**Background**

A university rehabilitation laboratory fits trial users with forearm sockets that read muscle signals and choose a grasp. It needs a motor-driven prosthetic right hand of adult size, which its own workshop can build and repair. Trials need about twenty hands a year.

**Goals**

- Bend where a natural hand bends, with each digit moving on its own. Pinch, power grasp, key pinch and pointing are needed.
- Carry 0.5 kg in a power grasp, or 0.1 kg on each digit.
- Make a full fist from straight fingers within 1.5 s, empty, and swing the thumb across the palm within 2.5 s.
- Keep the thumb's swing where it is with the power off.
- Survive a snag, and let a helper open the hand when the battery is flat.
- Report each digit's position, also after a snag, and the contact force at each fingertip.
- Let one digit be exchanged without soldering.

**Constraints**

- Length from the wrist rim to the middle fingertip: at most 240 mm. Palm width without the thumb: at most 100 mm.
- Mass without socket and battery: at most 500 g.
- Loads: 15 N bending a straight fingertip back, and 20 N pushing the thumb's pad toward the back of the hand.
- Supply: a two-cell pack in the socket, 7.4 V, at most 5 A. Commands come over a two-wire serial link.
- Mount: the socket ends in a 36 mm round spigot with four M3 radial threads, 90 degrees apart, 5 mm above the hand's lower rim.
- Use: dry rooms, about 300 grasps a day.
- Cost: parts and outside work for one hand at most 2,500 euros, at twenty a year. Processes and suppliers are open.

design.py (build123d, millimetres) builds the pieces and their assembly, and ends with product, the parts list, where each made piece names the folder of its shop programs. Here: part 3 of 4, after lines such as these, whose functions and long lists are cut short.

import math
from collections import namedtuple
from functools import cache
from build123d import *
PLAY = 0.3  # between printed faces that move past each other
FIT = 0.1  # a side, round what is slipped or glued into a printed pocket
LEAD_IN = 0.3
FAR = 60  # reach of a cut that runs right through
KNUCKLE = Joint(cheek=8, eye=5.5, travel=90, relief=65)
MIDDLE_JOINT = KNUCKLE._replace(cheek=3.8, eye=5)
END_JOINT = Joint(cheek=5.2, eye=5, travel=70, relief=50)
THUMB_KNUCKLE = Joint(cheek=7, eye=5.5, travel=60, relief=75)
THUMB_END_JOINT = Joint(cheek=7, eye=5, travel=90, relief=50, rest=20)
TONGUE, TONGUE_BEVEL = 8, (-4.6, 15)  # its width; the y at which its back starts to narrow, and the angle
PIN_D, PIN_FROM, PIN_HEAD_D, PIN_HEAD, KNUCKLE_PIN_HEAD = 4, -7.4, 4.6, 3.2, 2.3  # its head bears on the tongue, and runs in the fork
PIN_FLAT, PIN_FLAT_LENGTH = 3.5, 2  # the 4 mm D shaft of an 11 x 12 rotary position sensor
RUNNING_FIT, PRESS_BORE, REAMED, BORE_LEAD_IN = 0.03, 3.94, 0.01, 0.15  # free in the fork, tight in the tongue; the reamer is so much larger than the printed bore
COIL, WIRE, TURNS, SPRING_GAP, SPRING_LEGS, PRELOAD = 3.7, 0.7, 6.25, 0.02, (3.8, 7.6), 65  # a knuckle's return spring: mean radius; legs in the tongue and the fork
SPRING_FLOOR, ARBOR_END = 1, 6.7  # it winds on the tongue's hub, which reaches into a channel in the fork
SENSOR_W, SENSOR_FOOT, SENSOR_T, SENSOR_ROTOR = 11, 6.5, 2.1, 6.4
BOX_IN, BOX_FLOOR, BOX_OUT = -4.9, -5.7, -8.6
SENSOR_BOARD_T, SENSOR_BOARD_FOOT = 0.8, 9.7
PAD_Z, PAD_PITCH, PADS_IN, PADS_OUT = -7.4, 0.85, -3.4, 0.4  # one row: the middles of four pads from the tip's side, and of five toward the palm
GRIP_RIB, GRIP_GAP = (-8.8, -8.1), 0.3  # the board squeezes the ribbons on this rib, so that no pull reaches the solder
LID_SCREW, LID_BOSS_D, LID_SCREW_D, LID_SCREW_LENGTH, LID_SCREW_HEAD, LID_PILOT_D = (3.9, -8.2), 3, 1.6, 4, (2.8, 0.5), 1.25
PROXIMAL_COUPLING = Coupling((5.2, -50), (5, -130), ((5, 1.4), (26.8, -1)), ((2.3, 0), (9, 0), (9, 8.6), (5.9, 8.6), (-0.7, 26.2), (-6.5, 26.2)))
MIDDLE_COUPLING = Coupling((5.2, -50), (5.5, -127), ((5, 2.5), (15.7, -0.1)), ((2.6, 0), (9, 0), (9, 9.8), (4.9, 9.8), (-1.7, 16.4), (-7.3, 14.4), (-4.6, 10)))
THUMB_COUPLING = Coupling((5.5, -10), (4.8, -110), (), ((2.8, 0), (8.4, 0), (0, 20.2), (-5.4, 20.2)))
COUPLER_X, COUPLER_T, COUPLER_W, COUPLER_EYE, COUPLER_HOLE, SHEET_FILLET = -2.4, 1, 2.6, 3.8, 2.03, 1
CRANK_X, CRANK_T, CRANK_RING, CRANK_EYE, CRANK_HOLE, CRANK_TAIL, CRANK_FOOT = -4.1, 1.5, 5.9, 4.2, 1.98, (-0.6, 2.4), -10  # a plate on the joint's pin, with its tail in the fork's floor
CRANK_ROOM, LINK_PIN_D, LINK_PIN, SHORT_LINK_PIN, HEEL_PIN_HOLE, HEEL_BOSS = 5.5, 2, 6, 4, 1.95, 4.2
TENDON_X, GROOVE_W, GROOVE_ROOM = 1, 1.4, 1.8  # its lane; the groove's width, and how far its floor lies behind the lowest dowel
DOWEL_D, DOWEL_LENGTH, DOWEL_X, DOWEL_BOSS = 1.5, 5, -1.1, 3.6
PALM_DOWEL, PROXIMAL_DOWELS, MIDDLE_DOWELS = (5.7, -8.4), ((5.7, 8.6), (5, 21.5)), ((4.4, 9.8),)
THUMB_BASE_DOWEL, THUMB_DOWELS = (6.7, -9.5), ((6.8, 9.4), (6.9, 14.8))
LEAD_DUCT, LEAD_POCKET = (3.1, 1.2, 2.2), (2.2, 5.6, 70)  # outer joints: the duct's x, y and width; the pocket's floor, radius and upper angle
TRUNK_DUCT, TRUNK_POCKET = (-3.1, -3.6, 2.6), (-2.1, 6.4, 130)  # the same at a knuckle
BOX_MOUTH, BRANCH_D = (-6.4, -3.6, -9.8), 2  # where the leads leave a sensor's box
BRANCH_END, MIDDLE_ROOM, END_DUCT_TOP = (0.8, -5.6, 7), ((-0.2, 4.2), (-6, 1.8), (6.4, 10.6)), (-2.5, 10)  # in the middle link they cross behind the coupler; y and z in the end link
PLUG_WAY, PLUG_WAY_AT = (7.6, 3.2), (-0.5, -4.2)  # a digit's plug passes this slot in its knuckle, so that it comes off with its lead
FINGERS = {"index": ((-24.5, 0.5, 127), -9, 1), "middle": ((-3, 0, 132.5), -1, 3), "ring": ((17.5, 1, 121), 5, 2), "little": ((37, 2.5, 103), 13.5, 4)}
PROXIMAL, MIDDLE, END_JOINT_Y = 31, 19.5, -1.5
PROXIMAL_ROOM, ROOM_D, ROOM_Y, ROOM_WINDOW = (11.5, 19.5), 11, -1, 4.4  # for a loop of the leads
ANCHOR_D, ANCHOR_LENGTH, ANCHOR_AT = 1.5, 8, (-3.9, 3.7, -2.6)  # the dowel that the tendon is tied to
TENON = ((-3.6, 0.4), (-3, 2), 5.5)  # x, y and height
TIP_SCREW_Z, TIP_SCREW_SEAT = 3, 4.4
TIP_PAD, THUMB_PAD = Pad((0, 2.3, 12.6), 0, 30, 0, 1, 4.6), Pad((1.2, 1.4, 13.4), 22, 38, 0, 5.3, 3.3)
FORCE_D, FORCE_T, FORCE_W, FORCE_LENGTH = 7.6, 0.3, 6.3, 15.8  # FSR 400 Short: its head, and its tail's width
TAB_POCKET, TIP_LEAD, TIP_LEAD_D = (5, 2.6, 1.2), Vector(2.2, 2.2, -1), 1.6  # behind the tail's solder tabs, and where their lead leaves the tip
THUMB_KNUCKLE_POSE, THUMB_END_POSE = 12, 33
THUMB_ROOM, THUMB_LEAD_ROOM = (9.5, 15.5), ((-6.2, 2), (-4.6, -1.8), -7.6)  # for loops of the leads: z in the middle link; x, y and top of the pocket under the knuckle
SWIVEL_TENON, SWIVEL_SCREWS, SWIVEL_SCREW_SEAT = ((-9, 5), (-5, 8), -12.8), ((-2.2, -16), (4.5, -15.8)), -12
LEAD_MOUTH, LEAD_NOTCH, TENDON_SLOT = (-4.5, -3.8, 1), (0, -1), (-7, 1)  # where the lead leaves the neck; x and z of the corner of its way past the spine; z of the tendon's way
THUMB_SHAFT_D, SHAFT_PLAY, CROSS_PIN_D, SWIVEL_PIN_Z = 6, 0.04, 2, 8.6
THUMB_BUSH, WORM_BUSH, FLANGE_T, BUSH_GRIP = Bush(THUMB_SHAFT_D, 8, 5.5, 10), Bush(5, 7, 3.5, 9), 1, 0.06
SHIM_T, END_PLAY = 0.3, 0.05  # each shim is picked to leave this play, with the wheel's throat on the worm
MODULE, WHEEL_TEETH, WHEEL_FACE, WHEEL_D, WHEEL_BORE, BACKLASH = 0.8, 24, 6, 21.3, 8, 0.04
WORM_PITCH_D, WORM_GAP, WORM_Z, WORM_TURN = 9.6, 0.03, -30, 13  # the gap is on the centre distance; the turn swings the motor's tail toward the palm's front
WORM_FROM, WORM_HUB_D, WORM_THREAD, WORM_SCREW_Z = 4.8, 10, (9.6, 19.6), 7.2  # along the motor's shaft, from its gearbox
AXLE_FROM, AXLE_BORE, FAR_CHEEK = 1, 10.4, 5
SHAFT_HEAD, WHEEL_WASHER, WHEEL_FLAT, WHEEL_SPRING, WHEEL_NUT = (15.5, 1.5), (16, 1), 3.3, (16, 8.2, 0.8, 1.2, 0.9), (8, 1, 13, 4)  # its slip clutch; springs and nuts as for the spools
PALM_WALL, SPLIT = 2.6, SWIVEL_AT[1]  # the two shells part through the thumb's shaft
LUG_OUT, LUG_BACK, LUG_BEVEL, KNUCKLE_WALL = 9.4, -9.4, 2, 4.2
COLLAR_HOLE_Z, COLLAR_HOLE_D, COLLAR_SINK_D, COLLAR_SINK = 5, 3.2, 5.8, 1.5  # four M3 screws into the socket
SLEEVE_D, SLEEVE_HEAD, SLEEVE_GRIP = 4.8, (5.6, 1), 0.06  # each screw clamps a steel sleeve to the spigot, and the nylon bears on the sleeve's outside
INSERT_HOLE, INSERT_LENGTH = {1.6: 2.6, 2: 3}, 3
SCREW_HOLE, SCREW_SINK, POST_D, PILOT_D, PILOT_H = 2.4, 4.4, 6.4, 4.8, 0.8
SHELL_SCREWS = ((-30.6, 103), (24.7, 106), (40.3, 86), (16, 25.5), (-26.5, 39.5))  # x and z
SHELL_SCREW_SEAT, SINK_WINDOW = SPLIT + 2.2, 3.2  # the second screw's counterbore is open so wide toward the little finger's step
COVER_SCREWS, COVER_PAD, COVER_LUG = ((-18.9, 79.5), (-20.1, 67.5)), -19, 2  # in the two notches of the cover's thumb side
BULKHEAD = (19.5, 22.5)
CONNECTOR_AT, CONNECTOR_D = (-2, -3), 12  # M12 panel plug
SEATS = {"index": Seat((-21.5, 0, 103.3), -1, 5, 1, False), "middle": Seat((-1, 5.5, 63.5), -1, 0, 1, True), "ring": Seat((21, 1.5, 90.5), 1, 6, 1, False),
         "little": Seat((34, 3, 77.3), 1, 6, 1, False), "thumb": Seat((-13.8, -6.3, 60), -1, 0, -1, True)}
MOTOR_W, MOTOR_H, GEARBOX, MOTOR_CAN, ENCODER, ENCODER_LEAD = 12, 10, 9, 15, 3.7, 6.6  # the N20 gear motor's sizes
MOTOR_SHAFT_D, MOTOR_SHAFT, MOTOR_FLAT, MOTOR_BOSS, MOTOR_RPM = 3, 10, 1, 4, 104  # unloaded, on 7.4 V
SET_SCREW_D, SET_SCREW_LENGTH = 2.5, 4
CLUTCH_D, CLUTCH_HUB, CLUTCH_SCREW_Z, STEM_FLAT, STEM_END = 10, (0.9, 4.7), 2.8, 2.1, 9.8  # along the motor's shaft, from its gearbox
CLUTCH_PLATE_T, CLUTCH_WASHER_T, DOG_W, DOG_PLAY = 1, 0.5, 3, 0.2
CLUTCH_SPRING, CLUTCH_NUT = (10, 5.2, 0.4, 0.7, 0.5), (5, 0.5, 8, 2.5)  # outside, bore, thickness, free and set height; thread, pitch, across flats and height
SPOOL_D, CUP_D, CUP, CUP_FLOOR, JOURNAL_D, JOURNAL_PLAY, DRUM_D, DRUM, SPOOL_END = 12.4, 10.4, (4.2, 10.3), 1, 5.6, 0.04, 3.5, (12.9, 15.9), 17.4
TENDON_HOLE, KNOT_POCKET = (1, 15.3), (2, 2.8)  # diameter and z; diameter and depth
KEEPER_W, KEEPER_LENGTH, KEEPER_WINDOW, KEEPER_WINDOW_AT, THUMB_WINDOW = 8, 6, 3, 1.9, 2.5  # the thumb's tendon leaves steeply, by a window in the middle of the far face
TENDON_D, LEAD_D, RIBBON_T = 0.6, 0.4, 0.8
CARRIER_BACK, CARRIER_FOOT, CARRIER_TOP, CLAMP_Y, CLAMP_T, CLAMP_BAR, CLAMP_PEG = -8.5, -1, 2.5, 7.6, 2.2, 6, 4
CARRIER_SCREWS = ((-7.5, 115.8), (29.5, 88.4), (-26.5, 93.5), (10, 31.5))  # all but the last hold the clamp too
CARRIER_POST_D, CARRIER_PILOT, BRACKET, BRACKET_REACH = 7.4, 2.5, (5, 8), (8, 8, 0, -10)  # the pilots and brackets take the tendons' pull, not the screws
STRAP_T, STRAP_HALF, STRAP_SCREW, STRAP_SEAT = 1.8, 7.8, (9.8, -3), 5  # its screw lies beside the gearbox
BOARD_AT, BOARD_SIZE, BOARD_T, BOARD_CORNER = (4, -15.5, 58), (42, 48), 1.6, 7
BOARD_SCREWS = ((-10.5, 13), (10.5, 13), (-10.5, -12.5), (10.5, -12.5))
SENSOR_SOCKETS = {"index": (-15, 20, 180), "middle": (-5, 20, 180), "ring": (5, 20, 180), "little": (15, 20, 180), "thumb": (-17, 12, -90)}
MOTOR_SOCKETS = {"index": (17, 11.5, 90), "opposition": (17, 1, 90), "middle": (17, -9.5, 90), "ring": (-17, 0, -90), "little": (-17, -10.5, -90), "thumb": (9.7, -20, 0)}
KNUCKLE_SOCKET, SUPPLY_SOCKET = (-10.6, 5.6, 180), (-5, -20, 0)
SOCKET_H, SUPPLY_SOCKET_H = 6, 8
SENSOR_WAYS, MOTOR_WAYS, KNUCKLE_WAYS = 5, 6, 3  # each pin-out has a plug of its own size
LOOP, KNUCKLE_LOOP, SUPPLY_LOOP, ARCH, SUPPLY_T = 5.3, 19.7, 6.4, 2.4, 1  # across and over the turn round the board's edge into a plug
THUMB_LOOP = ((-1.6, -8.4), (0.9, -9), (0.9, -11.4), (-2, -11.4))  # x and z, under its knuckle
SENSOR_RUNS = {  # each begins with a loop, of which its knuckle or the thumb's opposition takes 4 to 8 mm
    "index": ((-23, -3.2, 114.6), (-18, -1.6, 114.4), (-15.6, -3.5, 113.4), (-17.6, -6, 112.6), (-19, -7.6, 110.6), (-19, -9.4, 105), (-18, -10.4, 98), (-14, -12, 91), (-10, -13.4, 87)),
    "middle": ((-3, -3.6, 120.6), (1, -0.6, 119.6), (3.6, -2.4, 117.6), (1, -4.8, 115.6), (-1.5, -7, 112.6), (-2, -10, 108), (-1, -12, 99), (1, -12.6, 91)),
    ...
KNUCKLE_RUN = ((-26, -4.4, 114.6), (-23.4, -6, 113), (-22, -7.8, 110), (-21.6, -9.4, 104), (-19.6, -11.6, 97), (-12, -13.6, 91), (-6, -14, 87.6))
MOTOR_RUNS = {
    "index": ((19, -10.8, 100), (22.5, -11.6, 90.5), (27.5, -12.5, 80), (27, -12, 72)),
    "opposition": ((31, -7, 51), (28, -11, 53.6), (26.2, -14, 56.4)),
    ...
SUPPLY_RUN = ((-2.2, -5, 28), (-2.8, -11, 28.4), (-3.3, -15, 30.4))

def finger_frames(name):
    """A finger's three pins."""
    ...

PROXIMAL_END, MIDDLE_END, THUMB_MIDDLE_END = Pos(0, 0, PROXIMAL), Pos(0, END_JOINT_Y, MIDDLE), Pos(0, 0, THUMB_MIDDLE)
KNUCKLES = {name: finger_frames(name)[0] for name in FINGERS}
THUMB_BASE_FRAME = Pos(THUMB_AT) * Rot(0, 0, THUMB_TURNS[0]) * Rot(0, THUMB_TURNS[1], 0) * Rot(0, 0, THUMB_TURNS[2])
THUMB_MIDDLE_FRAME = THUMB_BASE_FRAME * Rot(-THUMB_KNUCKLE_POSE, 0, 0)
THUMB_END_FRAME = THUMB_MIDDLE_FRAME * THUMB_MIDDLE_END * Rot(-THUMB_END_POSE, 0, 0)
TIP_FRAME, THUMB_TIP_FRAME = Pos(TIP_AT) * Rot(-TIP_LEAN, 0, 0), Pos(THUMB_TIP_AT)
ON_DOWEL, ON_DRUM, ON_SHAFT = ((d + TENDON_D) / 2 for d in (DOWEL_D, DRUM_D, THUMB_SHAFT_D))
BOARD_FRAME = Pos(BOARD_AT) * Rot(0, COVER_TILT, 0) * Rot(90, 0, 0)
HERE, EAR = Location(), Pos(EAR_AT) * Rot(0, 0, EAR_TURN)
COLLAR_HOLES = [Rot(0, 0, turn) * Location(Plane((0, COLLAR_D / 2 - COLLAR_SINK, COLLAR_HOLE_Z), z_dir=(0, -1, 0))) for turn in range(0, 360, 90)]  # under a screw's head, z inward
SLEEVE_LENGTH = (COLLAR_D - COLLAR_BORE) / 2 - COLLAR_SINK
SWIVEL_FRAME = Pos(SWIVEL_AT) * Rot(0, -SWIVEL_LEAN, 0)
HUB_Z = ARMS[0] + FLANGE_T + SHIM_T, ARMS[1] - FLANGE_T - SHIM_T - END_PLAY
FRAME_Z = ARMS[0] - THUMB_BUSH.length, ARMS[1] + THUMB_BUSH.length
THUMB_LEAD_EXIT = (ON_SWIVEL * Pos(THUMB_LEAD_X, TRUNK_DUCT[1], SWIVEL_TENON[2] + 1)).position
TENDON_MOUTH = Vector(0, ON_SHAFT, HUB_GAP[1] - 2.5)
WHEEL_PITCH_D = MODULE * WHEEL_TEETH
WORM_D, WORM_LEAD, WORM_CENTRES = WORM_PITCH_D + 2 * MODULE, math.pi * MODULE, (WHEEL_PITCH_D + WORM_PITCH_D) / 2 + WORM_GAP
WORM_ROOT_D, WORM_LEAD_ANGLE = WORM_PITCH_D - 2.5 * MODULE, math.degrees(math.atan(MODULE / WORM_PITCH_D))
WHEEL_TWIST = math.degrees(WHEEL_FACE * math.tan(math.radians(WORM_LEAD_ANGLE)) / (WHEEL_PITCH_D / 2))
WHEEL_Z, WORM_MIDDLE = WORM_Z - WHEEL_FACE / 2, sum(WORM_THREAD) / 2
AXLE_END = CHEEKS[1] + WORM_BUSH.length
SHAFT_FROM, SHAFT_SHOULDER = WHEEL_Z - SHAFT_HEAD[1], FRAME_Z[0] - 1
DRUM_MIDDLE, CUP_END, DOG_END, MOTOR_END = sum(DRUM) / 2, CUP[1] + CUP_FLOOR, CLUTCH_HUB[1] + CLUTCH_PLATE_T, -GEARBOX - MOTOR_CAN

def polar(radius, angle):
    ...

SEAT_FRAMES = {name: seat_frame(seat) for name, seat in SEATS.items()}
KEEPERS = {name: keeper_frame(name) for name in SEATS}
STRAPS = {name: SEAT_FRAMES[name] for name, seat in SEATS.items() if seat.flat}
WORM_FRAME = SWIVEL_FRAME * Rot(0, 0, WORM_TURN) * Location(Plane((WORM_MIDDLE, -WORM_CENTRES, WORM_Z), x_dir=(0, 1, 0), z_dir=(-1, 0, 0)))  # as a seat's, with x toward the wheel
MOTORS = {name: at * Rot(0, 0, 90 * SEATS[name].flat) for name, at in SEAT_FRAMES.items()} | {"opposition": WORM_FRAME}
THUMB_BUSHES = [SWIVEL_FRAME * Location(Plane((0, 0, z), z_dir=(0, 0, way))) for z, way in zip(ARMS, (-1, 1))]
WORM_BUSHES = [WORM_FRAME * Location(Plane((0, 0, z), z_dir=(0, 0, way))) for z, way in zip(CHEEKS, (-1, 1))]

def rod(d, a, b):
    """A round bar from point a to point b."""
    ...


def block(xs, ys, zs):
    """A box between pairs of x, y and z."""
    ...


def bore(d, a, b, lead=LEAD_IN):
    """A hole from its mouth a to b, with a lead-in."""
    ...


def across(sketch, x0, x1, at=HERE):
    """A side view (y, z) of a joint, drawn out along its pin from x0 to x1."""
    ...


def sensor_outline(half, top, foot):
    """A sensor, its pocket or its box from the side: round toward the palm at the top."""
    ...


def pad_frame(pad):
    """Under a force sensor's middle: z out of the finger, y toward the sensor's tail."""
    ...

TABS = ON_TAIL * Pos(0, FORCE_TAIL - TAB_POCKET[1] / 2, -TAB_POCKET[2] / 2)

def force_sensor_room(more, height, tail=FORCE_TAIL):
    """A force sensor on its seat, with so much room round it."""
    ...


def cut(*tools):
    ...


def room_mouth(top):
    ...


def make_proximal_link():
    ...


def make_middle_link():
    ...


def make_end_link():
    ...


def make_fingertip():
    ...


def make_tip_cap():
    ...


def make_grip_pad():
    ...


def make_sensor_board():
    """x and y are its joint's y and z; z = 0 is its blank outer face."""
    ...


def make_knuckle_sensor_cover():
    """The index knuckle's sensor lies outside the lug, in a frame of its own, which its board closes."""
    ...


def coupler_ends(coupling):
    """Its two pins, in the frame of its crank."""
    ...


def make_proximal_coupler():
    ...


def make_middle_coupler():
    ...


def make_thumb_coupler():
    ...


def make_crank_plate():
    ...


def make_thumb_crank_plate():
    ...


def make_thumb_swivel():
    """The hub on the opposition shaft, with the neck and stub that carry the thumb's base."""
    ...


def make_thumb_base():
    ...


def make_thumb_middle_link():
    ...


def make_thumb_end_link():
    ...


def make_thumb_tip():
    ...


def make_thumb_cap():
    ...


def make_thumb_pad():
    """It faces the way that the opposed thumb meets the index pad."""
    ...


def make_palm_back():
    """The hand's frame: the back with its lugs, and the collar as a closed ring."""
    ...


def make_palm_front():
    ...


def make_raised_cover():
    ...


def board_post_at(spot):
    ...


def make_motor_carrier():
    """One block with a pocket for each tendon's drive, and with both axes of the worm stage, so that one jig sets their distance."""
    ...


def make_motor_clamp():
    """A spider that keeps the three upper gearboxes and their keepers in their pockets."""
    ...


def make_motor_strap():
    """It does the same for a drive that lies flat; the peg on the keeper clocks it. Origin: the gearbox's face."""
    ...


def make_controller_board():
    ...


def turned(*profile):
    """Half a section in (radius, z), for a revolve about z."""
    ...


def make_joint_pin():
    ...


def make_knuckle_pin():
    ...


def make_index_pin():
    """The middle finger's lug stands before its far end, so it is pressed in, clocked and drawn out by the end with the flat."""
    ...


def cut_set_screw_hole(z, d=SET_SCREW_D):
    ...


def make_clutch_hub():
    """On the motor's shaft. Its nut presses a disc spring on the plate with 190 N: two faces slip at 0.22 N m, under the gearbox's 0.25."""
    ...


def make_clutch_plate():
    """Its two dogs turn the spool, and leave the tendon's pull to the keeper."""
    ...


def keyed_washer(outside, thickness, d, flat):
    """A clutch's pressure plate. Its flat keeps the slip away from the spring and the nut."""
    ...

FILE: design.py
def make_clutch_washer():
    return keyed_washer(CLUTCH_D, CLUTCH_WASHER_T, CLUTCH_NUT[0], STEM_FLAT)


def make_wheel_washer():
    return keyed_washer(*WHEEL_WASHER, WHEEL_BORE, WHEEL_FLAT)


def make_spool():
    """A slotted cup over the clutch, then the drum between two journals. The tendon goes in through the drum, and its knot lies sunk in the end."""
    r, cup, journal, drum, c = SPOOL_D / 2, CUP_D / 2, (JOURNAL_D - JOURNAL_PLAY) / 2, DRUM_D / 2, LEAD_IN
    pocket, floor = KNOT_POCKET[0] / 2, SPOOL_END - KNOT_POCKET[1]
    with BuildPart() as spool:
        revolve(turned((0, CUP[1]), (cup, CUP[1]), (cup, CUP[0]), (r, CUP[0]), (r, CUP_END), (journal, CUP_END), (journal, DRUM[0]), (drum, DRUM[0]), (drum, DRUM[1]), (journal, DRUM[1]),
                       (journal, SPOOL_END - c), (journal - c, SPOOL_END), (pocket, SPOOL_END), (pocket, floor), (0, floor - 0.36 * pocket)), Axis.Z)
        cut(block((-DOG_W / 2, DOG_W / 2), (-SPOOL_D, SPOOL_D), (CUP[0], DOG_END + DOG_PLAY)))
        cut_set_screw_hole(*TENDON_HOLE[::-1])
    return spool.part


def make_keeper():
    """The spool's bearing. Its bore shuts the drum in with room for one layer of cord, so a slack tendon can neither cross its turns nor leave them."""
    with BuildPart() as keeper:
        Box(KEEPER_W, KEEPER_W, KEEPER_LENGTH)
        Hole(JOURNAL_D / 2)
        cut(rod(KEEPER_WINDOW, (0, KEEPER_WINDOW_AT, 0), (KEEPER_W, KEEPER_WINDOW_AT, 0)), rod(THUMB_WINDOW, (0, 0, 0), (-KEEPER_W, 0, 0)))
    return keeper.part


def make_worm_axle():
    """A sleeve over the motor's shaft, which runs in both bushes. The worm's set screw passes through it onto the shaft's flat."""
    r, bore_r, c = (WORM_BUSH.bore - SHAFT_PLAY) / 2, MOTOR_SHAFT_D / 2, LEAD_IN
    with BuildPart() as axle:
        revolve(turned((bore_r, AXLE_FROM + c), (bore_r + c, AXLE_FROM), (r - c, AXLE_FROM), (r, AXLE_FROM + c), (r, AXLE_END - c), (r - c, AXLE_END), (0, AXLE_END), (0, AXLE_BORE + 1.05), (bore_r, AXLE_BORE + 0.5)), Axis.Z)
        cut_set_screw_hole(WORM_SCREW_Z, SET_SCREW_D + FIT)
    return axle.part


def make_thumb_shaft():
    """The wheel is pressed between its head and a keyed washer with 820 N, and slips at 1.5 N m: 25 N at the thumb's pad."""
    r, seat, head, c = (THUMB_SHAFT_D - SHAFT_PLAY) / 2, (WHEEL_BORE - SHAFT_PLAY) / 2, SHAFT_HEAD[0] / 2, LEAD_IN
    with BuildPart() as shaft:
        revolve(turned((0, SHAFT_FROM), (head, SHAFT_FROM), (head, WHEEL_Z), (seat, WHEEL_Z), (seat, SHAFT_SHOULDER - c), (seat - c, SHAFT_SHOULDER), (r, SHAFT_SHOULDER),
                       (r, FRAME_Z[1] - c), (r - c, FRAME_Z[1]), (0, FRAME_Z[1])), Axis.Z)
        cut(block((WHEEL_FLAT, head), (-head, head), (WHEEL_Z + WHEEL_FACE - PLAY, SHAFT_SHOULDER)))
        cut(rod(CROSS_PIN_D, (0, -THUMB_SHAFT_D, SWIVEL_PIN_Z), (0, THUMB_SHAFT_D, SWIVEL_PIN_Z)))
    return shaft.part


def flanged_bush(size):
    """z = 0 is the flange's back."""
    r, bore_r, flange, c = size.d / 2, size.bore / 2, size.flange / 2, LEAD_IN
    with BuildPart() as bush:
        revolve(turned((bore_r, c - FLANGE_T), (bore_r + c, -FLANGE_T), (flange, -FLANGE_T), (flange, 0), (r, 0), (r, size.length - c), (r - c, size.length), (bore_r + c, size.length), (bore_r, size.length - c)), Axis.Z)
    return bush.part


def make_thumb_bush():
    return flanged_bush(THUMB_BUSH)


def make_worm_bush():
    return flanged_bush(WORM_BUSH)


def make_collar_sleeve():
    """z = 0 is the face under the screw's head."""
    r, bore_r, (head, high), c = SLEEVE_D / 2, COLLAR_HOLE_D / 2, SLEEVE_HEAD, BORE_LEAD_IN
    with BuildPart() as sleeve:
        revolve(turned((bore_r, 0), (head / 2, 0), (head / 2, high), (r, high), (r, SLEEVE_LENGTH - c), (r - c, SLEEVE_LENGTH), (bore_r, SLEEVE_LENGTH)), Axis.Z)
    return sleeve.part


def spring_path(bent):
    """A return spring's centre line: the upper leg's tip, the coil, the lower leg's tip. The joint is bent so many degrees."""
    first, pitch, turns = SPRING_FLOOR + WIRE / 2 + 0.15, WIRE + SPRING_GAP, TURNS + bent / 360
    coil = Rot(-bent, 0, 0) * Location(Plane((first, 0, 0), x_dir=(0, -1, 0), z_dir=(1, 0, 0))) * Edge.make_helix(pitch, pitch * turns, COIL)
    return coil @ 0 - (coil % 0) * SPRING_LEGS[0], coil, coil @ 1 + (coil % 1) * SPRING_LEGS[1]


def return_spring(bent):
    upper, coil, lower = spring_path(bent)
    with BuildPart() as spring:
        with BuildSketch(Plane(upper, z_dir=coil % 0)):
            Circle(WIRE / 2)
        turns = math.ceil(TURNS)
        sweep(path=Wire([Edge.make_line(upper, coil @ 0), *(coil.trim(k / turns, (k + 1) / turns) for k in range(turns)), Edge.make_line(coil @ 1, lower)]))
    return spring.part


def make_joint_spring():
    """One at the knuckle opens the whole digit, through its couplers: 19 N mm straight and 45 closed, at 61% of the wire's strength."""
    return return_spring(0)


def make_thumb_knuckle_spring():
    return return_spring(THUMB_KNUCKLE_POSE)


# ---------------------------------------------------------------- bought pieces

def make_gearmotor():
    """A 12 mm metal gearmotor (N20 size) with a magnetic encoder on its back."""
    can = MOTOR_END
    with BuildPart() as motor:
        with BuildSketch():
            RectangleRounded(MOTOR_W, MOTOR_H, 0.5)
        extrude(amount=-GEARBOX)
        with BuildSketch(Plane.XY.offset(-GEARBOX)):
            Circle(MOTOR_W / 2 - 0.05)
            Rectangle(MOTOR_W, MOTOR_H, mode=Mode.INTERSECT)
        extrude(amount=-MOTOR_CAN)
        add(rod(MOTOR_BOSS, (0, 0, can - 1.8), (0, 0, 0.7)))
        add(block((-MOTOR_W / 2, MOTOR_W / 2), (-MOTOR_H / 2, MOTOR_H / 2), (can - 1.3, can - 0.3)))
        add(rod(7.6, (0, 0, can - ENCODER), (0, 0, can - 1.7)))
        cut(rod(MOTOR_SHAFT_D + 0.05, (0, 0, -3.05), (0, 0, 1)))
    return motor.part


def make_worm():
    """One right-hand start; its lead angle of under 5 degrees holds the thumb without power."""
    r, root, hub, bore_r, c = WORM_D / 2, WORM_ROOT_D / 2, WORM_HUB_D / 2, WORM_BUSH.bore / 2, LEAD_IN
    (z0, z1), flank = WORM_THREAD, math.tan(math.radians(20))
    with BuildPart() as worm:
        revolve(turned((bore_r, z0), (r, z0), (r, z1), (bore_r, z1)), Axis.Z)
        half = [WORM_LEAD / 4 + (radius - WORM_PITCH_D / 2) * flank for radius in (root, r + 0.2)]
        groove = turned((root, -half[0]), (r + 0.2, -half[1]), (r + 0.2, half[1]), (root, half[0])).face()
        turn = Solid.sweep(groove, Wire([Edge.make_helix(WORM_LEAD, WORM_LEAD, r)]), is_frenet=True)
        for k in range(-4, 3):
            cut(Pos(0, 0, WORM_MIDDLE + (k + 0.5) * WORM_LEAD) * turn)
        revolve(turned((bore_r, WORM_FROM), (hub - c, WORM_FROM), (hub, WORM_FROM + c), (hub, z0), (bore_r, z0)), Axis.Z)
        cut_set_screw_hole(WORM_SCREW_Z)
    return worm.part


def make_worm_wheel():
    """Throated; z = 0 is its lower face."""
    pitch_r, pressure = WHEEL_PITCH_D / 2, math.radians(20)
    base, root, tip = pitch_r * math.cos(pressure), pitch_r - 1.25 * MODULE, WHEEL_D / 2
    involute = lambda radius: math.tan(a := math.acos(min(base / radius, 1))) - a
    half = lambda radius: (math.pi * MODULE / 2 - BACKLASH) / WHEEL_PITCH_D + involute(pitch_r) - involute(radius)
    spot = lambda radius, angle: polar(radius, math.degrees(angle))
    radii, step = [base + (tip - base) * k / 4 for k in range(5)], math.tau / WHEEL_TEETH
    with BuildSketch() as teeth:
        with BuildLine():
            for at in (step * k for k in range(WHEEL_TEETH)):
                rising, falling = ([spot(radius, at + side * half(radius)) for radius in radii] for side in (-1, 1))
                Spline(*rising)
                Line(rising[-1], falling[-1])
                Spline(*falling)
                Polyline(falling[0], spot(root, at + half(base)), spot(root, at + step - half(base)), spot(base, at + step - half(base)))
        make_face()
    with BuildPart() as wheel:
        add(Solid.extrude_linear_with_rotation(teeth.face(), (0, 0, 0), (0, 0, WHEEL_FACE), WHEEL_TWIST))
        cut(Pos(0, 0, WHEEL_FACE / 2) * Solid.make_torus(WORM_CENTRES, WORM_PITCH_D / 2 - MODULE))
        cut(bore(WHEEL_BORE, (0, 0, 0), (0, 0, WHEEL_FACE)))
    return wheel.part


def make_disc_spring(outside, inside, thickness, free, _):
    """DIN 2093, at its free height; z = 0 is under its rim."""
    with BuildPart() as spring:
        revolve(turned((outside / 2, 0), (outside / 2, thickness), (inside / 2, free), (inside / 2, free - thickness)), Axis.Z)
    return spring.part


def make_thin_nut(d, _, flats, height):
    """ISO 4035."""
    with BuildPart() as nut:
        with BuildSketch():
            RegularPolygon(flats / 2, 6, major_radius=False)
        extrude(amount=height)
        revolve(turned((d / 2, 0), (flats / 2, 0), (flats / 2 + 0.6 * height, height / 2), (flats / 2, height), (d / 2, height)), Axis.Z, mode=Mode.INTERSECT)
    return nut.part


def make_shim(bush):
    with BuildPart() as shim:
        with BuildSketch():
            Circle(bush.flange / 2)
            Circle(bush.bore / 2 + FIT / 2, mode=Mode.SUBTRACT)
        extrude(amount=SHIM_T)
    return shim.part


def make_gearmotor_shaft():
    with BuildPart() as shaft:
        add(rod(MOTOR_SHAFT_D, (0, 0, -3), (0, 0, MOTOR_SHAFT)))
        cut(block((MOTOR_FLAT, 3), (-3, 3), (1.4, MOTOR_SHAFT)))
    return shaft.part


def make_position_sensor():
    with BuildPart() as sensor:
        add(across(sensor_outline(SENSOR_W / 2, SENSOR_W / 2, SENSOR_FOOT), BOX_FLOOR - SENSOR_T, BOX_FLOOR))
        cut(rod(SENSOR_ROTOR + 0.1, (0, 0, 0), (-FAR, 0, 0)))
    return sensor.part


def make_sensor_rotor():
    with BuildPart() as rotor:
        add(rod(SENSOR_ROTOR, (BOX_FLOOR - 0.1, 0, 0), (BOX_FLOOR - SENSOR_T + 0.1, 0, 0)))
        cut(rod(PIN_D + 0.04, (0, 0, 0), (-FAR, 0, 0)) & block((-FAR, 0), (-PIN_D, PIN_FLAT - PIN_D / 2 + 0.02), (-PIN_D, PIN_D)))
    return rotor.part


def make_force_sensor():
    return force_sensor_room(0, FORCE_T)


def plugged_socket(ways, pitch, length, width, height, plugged):
    """A shrouded, keyed header with its lead's plug in it."""
    with BuildPart() as socket:
        add(block((-length / 2, length / 2), (-width / 2, width / 2), (0, height)))
        add(block((0.5 - length / 2, length / 2 - 0.5), (0.4 - width / 2, width / 2 - 0.4), (height, plugged)))
        cut(*(block((x - pitch / 3, x + pitch / 3), (-0.5, 0.5), (plugged - 0.4, plugged)) for x in ((k - (ways - 1) / 2) * pitch for k in range(ways))))
    return socket.part


def make_lead_socket(ways):
    return plugged_socket(ways, 1, ways + 2, 2.9, 4.25, SOCKET_H)  # JST SH


def make_supply_socket():
    return plugged_socket(8, 2, 17.9, 4.5, 6, SUPPLY_SOCKET_H)  # JST PH


def make_wrist_connector():
    """An M12 T-coded panel plug (IEC 61076-2-111); z = 0 is the face that bears on the bulkhead."""
    with BuildPart() as plug:
        with BuildSketch():
            RegularPolygon(7.5, 6, major_radius=False)
        extrude(amount=-3)
        add(rod(CONNECTOR_D, (0, 0, -12), (0, 0, 6)))
        cut(rod(9, (0, 0, -12), (0, 0, -4)))
        with PolarLocations(2.6, 4):
            add(rod(1, (0, 0, -10), (0, 0, 7)))
        add(block((-0.7, 0.7), (3.6, 4.6), (-12, -4)))  # its key
    return plug.part


def make_connector_nut():
    with BuildPart() as nut:
        with BuildSketch():
            RegularPolygon(7.5, 6, major_radius=False)
            Circle(CONNECTOR_D / 2, mode=Mode.SUBTRACT)
        extrude(amount=2.5)
    return nut.part


def make_cap_screw(d, length):
    """ISO 4762."""
    head = {1.6: 3, 2: 3.8}[d]
    with BuildPart() as screw:
        revolve(turned((0, -length), (0.38 * d, -length), (d / 2, 0.12 * d - length), (d / 2, 0), (head / 2, 0), (head / 2, 0.9 * d), (head / 2 - 0.1, d), (0, d)), Axis.Z)
        with BuildSketch(Plane.XY.offset(d)):
            RegularPolygon(0.75, 6, major_radius=False)
        extrude(amount=-0.55 * d, mode=Mode.SUBTRACT)
    return screw.part


def make_lid_screw():
    """A thread-forming screw for plastics, with a low pan head and a cross recess."""
    r, (head, high) = LID_SCREW_D / 2, LID_SCREW_HEAD
    with BuildPart() as screw:
        revolve(turned((0, -LID_SCREW_LENGTH), (0.7 * r, -LID_SCREW_LENGTH), (r, 0.4 - LID_SCREW_LENGTH), (r, 0), (head / 2, 0), (head / 2, high / 2), (head / 2 - high / 2, high), (0, high)), Axis.Z)
        cut(*(Rot(0, 0, turn) * block((-0.7, 0.7), (-0.15, 0.15), (0, high)) for turn in (0, 90)))
    return screw.part


def make_set_screw():
    """ISO 4026."""
    d, length = SET_SCREW_D, SET_SCREW_LENGTH
    with BuildPart() as screw:
        revolve(turned((0, -length), (0.38 * d, -length), (d / 2, 0.12 * d - length), (d / 2, 0), (0, 0)), Axis.Z)
        with BuildSketch():
            RegularPolygon(0.65, 6, major_radius=False)
        extrude(amount=-0.6 * d, mode=Mode.SUBTRACT)
    return screw.part


def make_insert(d):
    with BuildPart() as insert:
        revolve(turned((d / 2, 0), (d / 2, -INSERT_LENGTH), (INSERT_HOLE[d] / 2, -INSERT_LENGTH), (INSERT_HOLE[d] / 2, 0)), Axis.Z)
    return insert.part


def make_dowel(d, length):
    """ISO 2338."""
    with BuildPart() as dowel:
        revolve(turned((0, 0), (0.4 * d, 0), (d / 2, d / 10), (d / 2, length - d / 10), (0.4 * d, length), (0, length)), Axis.Z)
    return dowel.part


def make_spring_pin(length):
    """ISO 8750, as it sits in its hole."""
    r, c = CROSS_PIN_D / 2, 0.15
    with BuildPart() as pin:
        revolve(turned((0.6 * r, 0), (r - c, 0), (r, 3 * c), (r, length - 3 * c), (r - c, length), (0.6 * r, length)), Axis.Z)
    return pin.part


# ---------------------------------------------------------------- where the copies go

def facing(at, way, frame=HERE):
    """A place for a screw, insert or pin whose z points that way."""
    return frame * Location(Plane(at, z_dir=way))


def on_side(x):
    """A place for a plate or pin of a joint: its x and y are the joint's y and z."""
    return Location(Plane((x, 0, 0), x_dir=(0, 1, 0), z_dir=(1, 0, 0)))


def on_coupler(coupling):
    crank, heel = coupler_ends(coupling)
    return Location(Plane(crank + (COUPLER_X + COUPLER_T, 0, 0), x_dir=heel - crank, z_dir=(-1, 0, 0)))


def on_y(spots, y, way):
    return [facing((x, y, z), (0, way, 0)) for x, z in spots]


Pivot = namedtuple("Pivot", "name joint fork tongue lower upper")  # the fork's and the tongue's frame and body
FINGER_PIVOTS = {name: [Pivot(f"{name} {kind}", joint, at, at, lower, upper) for kind, joint, at, lower, upper in zip(
    ("knuckle", "middle joint", "end joint"), (KNUCKLE, MIDDLE_JOINT, END_JOINT), finger_frames(name),
    ("palm", f"{name} proximal", f"{name} middle"), (f"{name} proximal", f"{name} middle", f"{name} end"))] for name in FINGERS}
THUMB_PIVOTS = [Pivot("thumb knuckle", THUMB_KNUCKLE, THUMB_BASE_FRAME, THUMB_MIDDLE_FRAME, "thumb base", "thumb middle"),
                Pivot("thumb end joint", THUMB_END_JOINT, THUMB_MIDDLE_FRAME * THUMB_MIDDLE_END, THUMB_END_FRAME, "thumb middle", "thumb end")]
DIGITS = {**FINGER_PIVOTS, "thumb": THUMB_PIVOTS}
OUTER = [pivot for pivots in FINGER_PIVOTS.values() for pivot in pivots[1:]]
SENSED = [*OUTER, *THUMB_PIVOTS, FINGER_PIVOTS["index"][0]]  # the joints that turn a position sensor
KNUCKLE_PIVOTS = [pivots[0] for pivots in DIGITS.values()]
PIN_COPIES = {"Index pin": KNUCKLE_PIVOTS[:1], "Knuckle pin": KNUCKLE_PIVOTS[1:], "Joint pin": [*OUTER, THUMB_PIVOTS[1]]}
TIPS = {name: pivots[-1].tongue * (THUMB_TIP_FRAME if name == "thumb" else TIP_FRAME) for name, pivots in DIGITS.items()}
PADS = {name: tip * pad_frame(THUMB_PAD if name == "thumb" else TIP_PAD) for name, tip in TIPS.items()}
ON_PIN = on_side(PIN_FROM)
Coupled = namedtuple("Coupled", "coupling near far")  # the joints at a coupler's two ends
COUPLED = [*(Coupled(PROXIMAL_COUPLING, *pivots[:2]) for pivots in FINGER_PIVOTS.values()), Coupled(THUMB_COUPLING, *THUMB_PIVOTS),
           *(Coupled(MIDDLE_COUPLING, *pivots[1:]) for pivots in FINGER_PIVOTS.values())]
CRANKS = [near.fork * on_side(CRANK_X) for _, near, _ in COUPLED]
CRANK_PINS = [at * Pos(polar(*link.coupling.crank)) for at, link in zip(CRANKS, COUPLED)]
HEEL_PINS = [far.tongue * on_side(-TONGUE / 2) * Pos(polar(*coupling.heel)) for coupling, _, far in COUPLED]
COUPLERS = [near.fork * on_coupler(coupling) for coupling, near, _ in COUPLED]
Dowel = namedtuple("Dowel", "digit body frame at")
DOWELS = [Dowel(name, body, frame, at) for name, pivots in DIGITS.items() for body, frame, places in zip(
    (pivots[0].lower, *(pivot.upper for pivot in pivots)), (pivots[0].fork, *(pivot.tongue for pivot in pivots)),
    ([THUMB_BASE_DOWEL], THUMB_DOWELS) if name == "thumb" else ([PALM_DOWEL], PROXIMAL_DOWELS, MIDDLE_DOWELS)) for at in places]
TIP_SCREW_Y = sum(TENON[1]) / 2

ON_WORM = WORM_FRAME * Rot(0, 0, 180)  # its set screw faces away from the wheel
ON_WHEEL = SWIVEL_FRAME * Pos(0, 0, WHEEL_Z) * Rot(0, 0, WORM_TURN - 90 - WHEEL_TWIST / 2)  # a tooth lies in the worm's groove
SOCKETS = [BOARD_FRAME * Pos(x, y, BOARD_T) * Rot(0, 0, turn) for x, y, turn in (*SENSOR_SOCKETS.values(), *MOTOR_SOCKETS.values(), KNUCKLE_SOCKET, SUPPLY_SOCKET)]
BOARD_POSTS = [board_post_at(spot) for spot in BOARD_SCREWS]
INSERTS = {  # by the piece that they are set in
    "Palm back-1": [*on_y(SHELL_SCREWS, SPLIT - PILOT_H, 1), *on_y(CARRIER_SCREWS, CARRIER_FOOT - CARRIER_PILOT, 1), *on_y(COVER_SCREWS, COVER_PAD + PILOT_H, -1), facing((0, 0, 0), (0, -1, 0), EAR)],
    "Motor carrier-1": [*(at * on_side(STRAP_SEAT - COVER_LUG) * Pos(STRAP_SCREW) for at in STRAPS.values()), *on_y(BOARD_POSTS, BOARD_AT[1], -1)],
    "Thumb swivel-1": [facing((SWIVEL_TENON[0][0], y, z), (-1, 0, 0), THUMB_BASE_FRAME) for y, z in SWIVEL_SCREWS],
}


# ---------------------------------------------------------------- tendons and leads, each from its far end to the palm

def point(frame, *at):
    return list((frame * Pos(*at)).position)


def way(frame, *toward):
    return list((frame * Pos(*toward)).position - frame.position)


def on(body, frame, *places):
    return [(body, Vector(point(frame, *at))) for at in places]


def stations(corners, taut=False):
    """A cable through corners, each fast to a body. A taut one keeps its long spans straight."""
    chords = [b - a if taut else (b - a).normalized() for (_, a), (_, b) in zip(corners, corners[1:])]
    return [[body, list(at), list((before + after).normalized())] for (body, at), before, after in zip(corners, [chords[0], *chords], [*chords, chords[-1]])]


def into_socket(run, socket, loop=LOOP, height=SOCKET_H):
    """Through the palm, round the board's edge and down into the plug."""
    return [*on("palm", HERE, *run), *on("palm", socket, (0, -loop, 0), (0, -loop, height), (0, 1.6 - loop, height + ARCH), (0, -1.6, height + ARCH), (0, 0, height + 0.8), (0, 0, height))]


def tendon_stops(name):
    """The dowels that a tendon passes, from the palm out, and its anchor."""
    end = DIGITS[name][-1]
    anchor = (end.tongue.inverse() * TIPS[name] * Pos(ANCHOR_AT)).position
    return [*(dowel for dowel in DOWELS if dowel.digit == name), Dowel(name, end.upper, end.tongue, (anchor.Y, anchor.Z))]


def tendon(name):
    """It is taut from dowel to dowel, and runs straight on to its drum; the thumb's passes round the front of the swivel's shaft."""
    *dowels, anchor = tendon_stops(name)
    corners = [corner for stop, side in ((anchor, 1), *((dowel, -1) for dowel in reversed(dowels))) for corner in on(stop.body, stop.frame, (TENDON_X, stop.at[0] + side * ON_DOWEL, stop.at[1]))]
    if name == "thumb":
        corners += [*on("thumb base", SWIVEL_FRAME, TENDON_MOUTH, (ON_SHAFT / 2, 0.9 * ON_SHAFT, 2.7)), *on("palm", SWIVEL_FRAME, (ON_SHAFT, -0.2, 1))]
    x, y, _ = (KEEPERS[name].inverse() * Pos(corners[-1][1])).position
    touch = math.degrees(math.atan2(y, x) + math.acos(ON_DRUM / math.hypot(x, y)))
    return stations([*corners, *on(f"{name} spool", KEEPERS[name], (*polar(ON_DRUM, touch), 0))], taut=True)


def tendon_travel(name):
    """What closing a digit takes out of its tendon, which spans each joint from dowel to dowel."""
    stops = tendon_stops(name)
    travel = 0
    for pivot, (lower, upper) in zip(DIGITS[name], ((a, b) for a, b in zip(stops, stops[1:]) if a.body != b.body)):
        start = (pivot.fork.inverse() * lower.frame * Pos(0, *lower.at)).position
        rest, closed = (((Rot(-bent, 0, 0) * Pos(0, *upper.at)).position - start).length + ON_DOWEL * math.radians(bent) for bent in (pivot.joint.rest, pivot.joint.travel))
        travel += rest - closed
    return travel


def round_hub(pivot, x, radius, upper, lower):
    """Round the back of a joint's hub, at angles in the tongue and in the fork."""
    return [*on(pivot.upper, pivot.tongue, *((x, *polar(radius, angle)) for angle in upper)), *on(pivot.lower, pivot.fork, *((x, *polar(radius, angle)) for angle in lower))]


def over_outer_joint(pivot):
    """It lies against the pocket's wall for over half a turn, like a clock spring, and closes on the hub as the joint bends, so that it needn't slide in its ducts."""
    x, y = LEAD_DUCT[0], LEAD_DUCT[1] - END_JOINT_Y * (pivot.joint is END_JOINT)
    return [*round_hub(pivot, x, LEAD_POCKET[1] - 0.3, (95, 130, 165), (200, 230, 252)), *on(pivot.lower, pivot.fork, (x, y - 0.5, -pivot.joint.eye - 0.5), (x, y - 0.1, -pivot.joint.eye - 2.2))]


def over_knuckle(pivot):
    x, y, _ = TRUNK_DUCT
    return [*on(pivot.upper, pivot.tongue, (x, y, 11), (x, y, 6.5)), *round_hub(pivot, x, TRUNK_POCKET[1] - 0.5, (160,), (200,)), *on(pivot.lower, pivot.fork, (x, y - 0.3, -6.5))]


def off_board(pivot, pads):
    """From a sensor board's pads, under its rib and out of the box."""
    x, (mouth_x, y, z) = BOX_OUT + SENSOR_BOARD_T + LEAD_D / 2, BOX_MOUTH
    way_out = [(mouth_x, y - 0.4, z)] if pads == PADS_IN else [(x + 0.5, pads - 1.2, z + 0.45), (mouth_x - 0.4, y + 1.3, z + 0.4), (mouth_x + 0.4, y + 0.4, z - 0.2)]
    return on(pivot.lower, pivot.fork, (x, pads, PAD_Z), (x, pads, GRIP_RIB[1]), (x + 0.05, pads, GRIP_RIB[0] - 0.1), *way_out)


def sensor_leads(name):
    """The cores and the way of each ribbon of a digit, from board to board. Each board passes on what it gets, and adds its own signal."""
    (knuckle, middle, *outer), tip, (x, y, _) = DIGITS[name], TIPS[name], LEAD_DUCT
    end, top = (outer or [middle])[0], (THUMB_ROOM if name == "thumb" else PROXIMAL_ROOM)[1]
    mouth = room_mouth(top)
    across_room = [*over_outer_joint(middle), *on(knuckle.upper, knuckle.tongue, (x, y, top - 2), (2, -2, top - 4.2), (-0.6, -3.8, top - 4.2), mouth - (0, 0.5, 0)), *off_board(middle, PADS_IN)[::-1]]
    force = [*on(end.upper, PADS[name] * TABS, (0, 0, 0)), *on(end.upper, tip, TIP_LEAD + (0, 0.4, 1), (2.6, 0.6, -1.4)), *on(end.upper, end.tongue, (x, -1.3, 8), (x, 0.3, 6))]
    if outer:
        branch = Vector(BRANCH_END)
        yield 2, [*force, *over_outer_joint(end), *on(end.lower, middle.tongue, (x, y, 10.8), (2.8, -1.5, 9), (2, -4.4, 8), branch + (-1, 0, 0.8)), *off_board(end, PADS_IN)[::-1]]
        yield 4, [*off_board(end, PADS_OUT), *on(end.lower, middle.tongue, branch + (-1, 0.4, 0.2), (2.2, -3.6, 7.2), (2.9, -0.6, 8.4), (x, y + 0.2, 6.6)), *across_room]
    else:
        yield 2, [*force, *across_room]
    trunk = [*off_board(middle, PADS_OUT), *on(knuckle.upper, knuckle.tongue, mouth + (-0.4, 0.3, 1)), *over_knuckle(knuckle)]
    if name == "thumb":
        yield 4, [*trunk, *on("thumb base", knuckle.fork, *((x, TRUNK_DUCT[1], z) for x, z in THUMB_LOOP)), *off_board(knuckle, PADS_IN)[::-1]]
        trunk = [*off_board(knuckle, PADS_OUT), *on("thumb base", SWIVEL_FRAME, *(THUMB_LEAD_EXIT + (Vector(LEAD_MOUTH) - THUMB_LEAD_EXIT) * part for part in (0.1, 0.85, 1)))]
    else:
        trunk += on("palm", knuckle.fork, (TRUNK_DUCT[0] + 0.6, PLUG_WAY_AT[1], -KNUCKLE.eye - KNUCKLE_WALL))
    yield 5, [*trunk, *into_socket(SENSOR_RUNS[name], SOCKETS[list(DIGITS).index(name)])]
    if name == "index":
        yield 3, [*off_board(knuckle, PADS_OUT), *into_socket(KNUCKLE_RUN, SOCKETS[-2], KNUCKLE_LOOP)]


def motor_lead(name):
    """From the edge of its encoder's board that faces the back of the hand."""
    at, edge = (SEAT_FRAMES[name], -SEATS[name].opens * MOTOR_H / 2) if name in STRAPS else (MOTORS[name], -MOTOR_W / 2)
    return [*on("palm", at, (edge, 0, MOTOR_END - 0.8), (edge + math.copysign(0.6, edge), 0, MOTOR_END - 0.8)), *into_socket(MOTOR_RUNS[name], SOCKETS[len(DIGITS) + list(MOTOR_SOCKETS).index(name)])]


def supply_lead():
    return into_socket(((*CONNECTOR_AT, BULKHEAD[0] + 6), *SUPPLY_RUN), SOCKETS[-1], SUPPLY_LOOP, SUPPLY_SOCKET_H)


if __name__ == "__main__":
    proximal, middle_link, end_link, fingertip, cap = make_proximal_link(), make_middle_link(), make_end_link(), make_fingertip(), make_tip_cap()
    pin, knuckle_pin, joint_spring = make_joint_pin(), make_knuckle_pin(), make_joint_spring()
    proximal_coupler, middle_coupler, crank = make_proximal_coupler(), make_middle_coupler(), make_crank_plate()
    link_pin, short_link_pin, dowel = make_dowel(LINK_PIN_D, LINK_PIN), make_dowel(LINK_PIN_D, SHORT_LINK_PIN), make_dowel(DOWEL_D, DOWEL_LENGTH)
    sensor, rotor, sensor_board, lid_screw = make_position_sensor(), make_sensor_rotor(), make_sensor_board(), make_lid_screw()
    force_sensor, pad, sleeve = make_force_sensor(), make_grip_pad(), make_collar_sleeve()
    sensor_socket, socket = make_lead_socket(SENSOR_WAYS), make_lead_socket(MOTOR_WAYS)
    motor, motor_shaft, spool, keeper, strap = make_gearmotor(), make_gearmotor_shaft(), make_spool(), make_keeper(), make_motor_strap()
    hub, plate, washer, disc_spring, nut = make_clutch_hub(), make_clutch_plate(), make_clutch_washer(), make_disc_spring(*CLUTCH_SPRING), make_thin_nut(*CLUTCH_NUT)
    thumb_bush, worm_bush, thumb_shim = make_thumb_bush(), make_worm_bush(), make_shim(THUMB_BUSH)
    anchor, tip_insert, tip_screw, insert = make_dowel(ANCHOR_D, ANCHOR_LENGTH), make_insert(1.6), make_cap_screw(1.6, 6), make_insert(2)
    short_screw, screw, long_screw, set_screw = make_cap_screw(2, 5), make_cap_screw(2, 6), make_cap_screw(2, 16), make_set_screw()
    fingers, winches = list(FINGER_PIVOTS.values()), [MOTORS[name] for name in SEATS]
    on_washer, on_wheel_washer = DOG_END + CLUTCH_WASHER_T, WHEEL_Z + WHEEL_FACE + WHEEL_WASHER[1]
    assembly = Compound(children=[
        make_palm_back(),  # Palm back-1
        make_palm_front(),  # Palm front-1
        make_raised_cover(),  # Raised cover-1
        *[at * sleeve for at in COLLAR_HOLES],  # Collar sleeve
        *[pivots[0].tongue * proximal for pivots in fingers[:3]],  # Proximal link
        fingers[3][0].tongue * proximal,  # Little proximal link-1
        *[pivots[1].tongue * middle_link for pivots in fingers],  # Middle link
        *[pivots[2].tongue * end_link for pivots in fingers],  # End link
        *[TIPS[name] * fingertip for name in FINGERS],  # Fingertip
        *[TIPS[name] * cap for name in FINGERS],  # Tip cap
        SWIVEL_FRAME * make_thumb_swivel(),  # Thumb swivel-1
        THUMB_BASE_FRAME * make_thumb_base(),  # Thumb base-1
        THUMB_MIDDLE_FRAME * make_thumb_middle_link(),  # Thumb middle link-1
        THUMB_END_FRAME * make_thumb_end_link(),  # Thumb end link-1
        TIPS["thumb"] * make_thumb_tip(),  # Thumb tip-1
        TIPS["thumb"] * make_thumb_cap(),  # Thumb cap-1
        *[PADS[name] * pad for name in FINGERS],  # Grip pad
        PADS["thumb"] * make_thumb_pad(),  # Thumb pad-1
        *[at * force_sensor for at in PADS.values()],  # Force sensor
        *[facing(ANCHOR_AT, (1, 0, 0), tip) * anchor for tip in TIPS.values()],  # Tendon anchor
        *[facing((TENON[0][1], TIP_SCREW_Y, TIP_SCREW_Z), (1, 0, 0), tip) * tip_insert for tip in TIPS.values()],  # Tip insert
        *[facing((TIP_SCREW_SEAT, TIP_SCREW_Y, TIP_SCREW_Z), (1, 0, 0), tip) * tip_screw for tip in TIPS.values()],  # Tip screw
        *[pivot.tongue * ON_PIN * pin for pivot in PIN_COPIES["Joint pin"]],  # Joint pin
        *[pivot.tongue * ON_PIN * knuckle_pin for pivot in PIN_COPIES["Knuckle pin"]],  # Knuckle pin
        KNUCKLES["index"] * ON_PIN * make_index_pin(),  # Index pin-1
        *[at * joint_spring for at in KNUCKLES.values()],  # Joint spring
        THUMB_BASE_FRAME * make_thumb_knuckle_spring(),  # Thumb knuckle spring-1
        *[at * proximal_coupler for at in COUPLERS[:4]],  # Proximal coupler
        COUPLERS[4] * make_thumb_coupler(),  # Thumb coupler-1
        *[at * middle_coupler for at in COUPLERS[5:]],  # Middle coupler
        *[at * crank for at in CRANKS[:4] + CRANKS[5:]],  # Crank plate
        CRANKS[4] * make_thumb_crank_plate(),  # Thumb crank plate-1
        *[at * link_pin for at in CRANK_PINS[:4]],  # Crank pin
        *[at * short_link_pin for at in CRANK_PINS[4:]],  # Short crank pin
        *[at * link_pin for at in HEEL_PINS],  # Heel pin
        *[frame * on_side(DOWEL_X) * Pos(at) * dowel for _, _, frame, at in DOWELS],  # Tendon dowel
        *[pivot.fork * sensor for pivot in SENSED],  # Position sensor
        *[pivot.tongue * rotor for pivot in SENSED],  # Sensor rotor
        *[pivot.fork * on_side(BOX_OUT) * sensor_board for pivot in SENSED],  # Sensor board
        *[facing((BOX_OUT, *LID_SCREW), (-1, 0, 0), pivot.fork) * lid_screw for pivot in SENSED],  # Lid screw
        SENSED[-1].fork * make_knuckle_sensor_cover(),  # Knuckle sensor cover-1
        make_motor_carrier(),  # Motor carrier-1
        make_motor_clamp(),  # Motor clamp-1
        *[at * strap for at in STRAPS.values()],  # Motor strap
        *[at * motor for at in winches],  # Tendon motor
        *[at * motor_shaft for at in winches],  # Tendon motor shaft
        WORM_FRAME * motor,  # Thumb motor-1
        ON_WORM * motor_shaft,  # Thumb motor shaft-1
        *[at * hub for at in winches],  # Clutch hub
        *[facing((MOTOR_FLAT + SET_SCREW_LENGTH, 0, CLUTCH_SCREW_Z), (1, 0, 0), at) * set_screw for at in winches],  # Clutch set screw
        *[at * Pos(0, 0, CLUTCH_HUB[1]) * plate for at in winches],  # Clutch plate
        *[at * Pos(0, 0, DOG_END) * washer for at in winches],  # Clutch washer
        *[at * Pos(0, 0, on_washer) * disc_spring for at in winches],  # Clutch spring
        *[at * Pos(0, 0, on_washer + CLUTCH_SPRING[-1]) * nut for at in winches],  # Clutch nut
        *[at * spool for at in winches],  # Spool
        *[at * Rot(0, 0, 0 if name in FINGERS else 180) * keeper for name, at in KEEPERS.items()],  # Keeper
        ON_WORM * make_worm(),  # Worm-1
        ON_WORM * make_worm_axle(),  # Worm axle-1
        facing((MOTOR_FLAT + SET_SCREW_LENGTH, 0, WORM_SCREW_Z), (1, 0, 0), ON_WORM) * set_screw,  # Worm set screw-1
        WORM_FRAME * Pos(0, 0, WORM_THREAD[1]) * make_shim(WORM_BUSH),  # Worm shim-1
        *[at * worm_bush for at in WORM_BUSHES],  # Worm bush
        SWIVEL_FRAME * make_thumb_shaft(),  # Thumb shaft-1
        ON_WHEEL * make_worm_wheel(),  # Worm wheel-1
        SWIVEL_FRAME * Pos(0, 0, WHEEL_Z + WHEEL_FACE) * make_wheel_washer(),  # Wheel washer-1
        SWIVEL_FRAME * Pos(0, 0, on_wheel_washer) * make_disc_spring(*WHEEL_SPRING),  # Wheel spring-1
        SWIVEL_FRAME * Pos(0, 0, on_wheel_washer + WHEEL_SPRING[-1]) * make_thin_nut(*WHEEL_NUT),  # Wheel nut-1
        facing((0, -8, SWIVEL_PIN_Z), (0, 1, 0), SWIVEL_FRAME) * make_spring_pin(16),  # Swivel pin-1
        *[SWIVEL_FRAME * Pos(0, 0, z) * thumb_shim for z in (HUB_Z[0] - SHIM_T, HUB_Z[1])],  # Thumb shim
        *[at * thumb_bush for at in THUMB_BUSHES],  # Thumb bush
        BOARD_FRAME * make_controller_board(),  # Controller board-1
        *[at * sensor_socket for at in SOCKETS[:len(DIGITS)]],  # Sensor socket
        *[at * socket for at in SOCKETS[len(DIGITS):-2]],  # Lead socket
        SOCKETS[-2] * make_lead_socket(KNUCKLE_WAYS),  # Knuckle socket-1
        SOCKETS[-1] * make_supply_socket(),  # Supply socket-1
        Pos(*CONNECTOR_AT, BULKHEAD[0]) * make_wrist_connector(),  # Wrist connector-1
        Pos(*CONNECTOR_AT, BULKHEAD[1]) * make_connector_nut(),  # Connector nut-1
        *[at * insert for places in INSERTS.values() for at in places],  # Insert
        *[at * screw for at in on_y(SHELL_SCREWS, SHELL_SCREW_SEAT, 1)],  # Shell screw
        *[at * long_screw for at in on_y(CARRIER_SCREWS[:-1], CLAMP_Y + CLAMP_T, 1)],  # Carrier screw
        on_y(CARRIER_SCREWS, CARRIER_TOP + 1, 1)[-1] * make_cap_screw(2, 10),  # Foot screw-1
        *[at * on_side(STRAP_SEAT) * Pos(STRAP_SCREW) * short_screw for at in STRAPS.values()],  # Strap screw
        *[at * short_screw for at in on_y(BOARD_POSTS, BOARD_AT[1] - BOARD_T, -1)],  # Board screw
        *[at * short_screw for at in (*on_y(COVER_SCREWS, COVER_PAD + PILOT_H - COVER_LUG, -1), facing((0, -COVER_LUG, 0), (0, -1, 0), EAR))],  # Cover screw
        *[facing((SWIVEL_SCREW_SEAT, y, z), (-1, 0, 0), THUMB_BASE_FRAME) * screw for y, z in SWIVEL_SCREWS],  # Thumb screw
    ])

    def copies(piece, *numbers):
        return [f"{piece}-{n}" for n in numbers]

    def printed(colour, *names, folder=None):
        return {name: {"folder": folder or name.lower().replace(" ", "_"), "material": "PA12", "finish": f"{colour} plastic"} for name in names}

    def made(material, finish, *names):
        return {name: {"folder": name.lower().replace(" ", "_"), "material": material, "finish": finish} for name in names}

    def stainless(name):
        return {"bought": name, "material": "stainless steel 304", "finish": "stainless steel"}

    def thread(male, d, pitch, a, b):
        return {"threads": [{"male": male, "d": d, "pitch": pitch, "from": a, "to": b}]}

    def put(what, toward, travel, frame=HERE):
        return {"put": [what] if isinstance(what, str) else what, "from": way(frame, *toward), "travel": travel}

    X, Y, Z, LEFT, BACK, DOWN = (1, 0, 0), (0, 1, 0), (0, 0, 1), (-1, 0, 0), (0, -1, 0), (0, 0, -1)
    SLANT = (0, -1, 1)
    COUPLER_WAYS = {PROXIMAL_COUPLING: [(-40, 4.2, 0)], MIDDLE_COUPLING: [(0, 0.7, 0), (-30, 6.4, 0)], THUMB_COUPLING: [(35, 0.6, 0)]}  # out of its slit: along and across itself
    SLATE, LILAC, DARK, GREY, LIGHT = "#8d91ab", "#b4b9d8", "#5e5e5e", "#878787", "#a3a3a3"
    GEARMOTOR, WORM_SET = "DC gear motor 12 mm, 6 V 1.6 A, {}:1, with Hall encoder", f"worm gear set, module {MODULE}, {WHEEL_TEETH}:1, hardened and ground worm, throated bronze wheel"
    POSITION_SENSOR = "rotary position sensor 11 x 12, 10 kohm, for a 4 mm D shaft"
    pieces = {
        **printed(SLATE, "Palm back", "Palm front"),
        **printed(LILAC, "Raised cover", "End link", "Fingertip", "Thumb end link", "Thumb tip", "Thumb cap"),
        **printed(DARK, "Proximal link", "Thumb base"),
        **printed(LILAC, "Little proximal link", folder="proximal_link"),
        **printed(GREY, "Middle link"),
        **printed(LIGHT, "Tip cap", "Thumb middle link", "Motor carrier", "Motor clamp", "Motor strap"),
        **printed("#8fa5e0", "Thumb swivel"),
        **printed("#8fb58a", "Knuckle sensor cover"),
        **made("rubber NBR", f"{LILAC} rubber", "Grip pad", "Thumb pad"),
        **made("stainless steel 303", "stainless steel", *PIN_COPIES, "Thumb shaft", "Worm axle", "Clutch hub", "Spool", "Collar sleeve"),
        **made("stainless spring steel 301", "stainless steel", "Proximal coupler", "Middle coupler", "Thumb coupler", "Crank plate", "Thumb crank plate", "Clutch washer", "Wheel washer"),
        **made("phosphor bronze", "bronze", "Clutch plate", "Keeper", "Thumb bush", "Worm bush"),
        **made("spring steel", "zinc steel", "Joint spring", "Thumb knuckle spring"),
        **made("FR4", "green plastic", "Controller board"),
        **made("FR4", "black plastic", "Sensor board"),
        "Tendon motor": {"bought": GEARMOTOR.format(380), "material": "steel", "finish": "steel", "grams": 10},
        "Tendon motor shaft": {"bought": GEARMOTOR.format(380), "material": "steel", "finish": "steel", "grams": 0.7},
        "Thumb motor": {"bought": GEARMOTOR.format(150), "material": "steel", "finish": "steel", "grams": 10},
        "Thumb motor shaft": {"bought": GEARMOTOR.format(150), "material": "steel", "finish": "steel", "grams": 0.7},
        "Worm": {"bought": WORM_SET, "material": "case-hardening steel 16MnCr5", "finish": "steel", **thread(False, SET_SCREW_D, 0.45, [WORM_HUB_D / 2, 0, WORM_SCREW_Z], [WORM_BUSH.bore / 2, 0, WORM_SCREW_Z])},
        "Worm wheel": {"bought": WORM_SET, "material": "phosphor bronze", "finish": "bronze"},
        **{name: {"bought": "disc spring DIN 2093, {} x {} x {}".format(*size), "material": "spring steel", "finish": "blackened steel", "flexible": True}
           for name, size in (("Clutch spring", CLUTCH_SPRING), ("Wheel spring", WHEEL_SPRING))},
        **{name: stainless("ISO4035 M{}x{}".format(*size)) for name, size in (("Clutch nut", CLUTCH_NUT), ("Wheel nut", WHEEL_NUT))},  # set with a torque gauge, and kept by threadlocker
        **{name: stainless(f"shim washer {bush.bore} x {bush.flange}, 0.1 to 0.6 thick as needed") for name, bush in (("Thumb shim", THUMB_BUSH), ("Worm shim", WORM_BUSH))},
        "Lid screw": {**stainless(f"thread-forming screw for plastics {LID_SCREW_D} x {LID_SCREW_LENGTH}, low pan head"), **thread(True, LID_SCREW_D, -0.5, [0, 0, 0], [0, 0, -LID_SCREW_LENGTH])},
        "Position sensor": {"bought": POSITION_SENSOR, "material": "PA6", "finish": "black plastic", "grams": 0.3},
        "Sensor rotor": {"bought": POSITION_SENSOR, "material": "PA6", "finish": "white plastic", "grams": 0.06},
        "Force sensor": {"bought": "force-sensing resistor FSR 400 Short, 0.2 to 20 N", "material": "PET", "finish": "black plastic", "grams": 0.05},
        "Sensor socket": {"bought": "JST SH header BM05B with its keyed plug, 5 ways, 1 A", "material": "PA6", "finish": "white plastic", "grams": 0.17},
        "Lead socket": {"bought": "JST SH header BM06B with its keyed plug, 6 ways, 1 A", "material": "PA6", "finish": "white plastic", "grams": 0.2},
        "Knuckle socket": {"bought": "JST SH header BM03B with its keyed plug, 3 ways, 1 A", "material": "PA6", "finish": "white plastic", "grams": 0.1},
        "Supply socket": {"bought": "JST PH header B8B with its keyed plug, 8 ways, 2 A a way", "material": "PA6", "finish": "white plastic", "grams": 0.8},
        "Wrist connector": {"bought": "M12 T-coded panel plug, 4 poles, 63 V 12 A", "material": "brass", "finish": "nickel", "grams": 11, **thread(True, CONNECTOR_D, 1, [0, 0, 0], [0, 0, 6])},
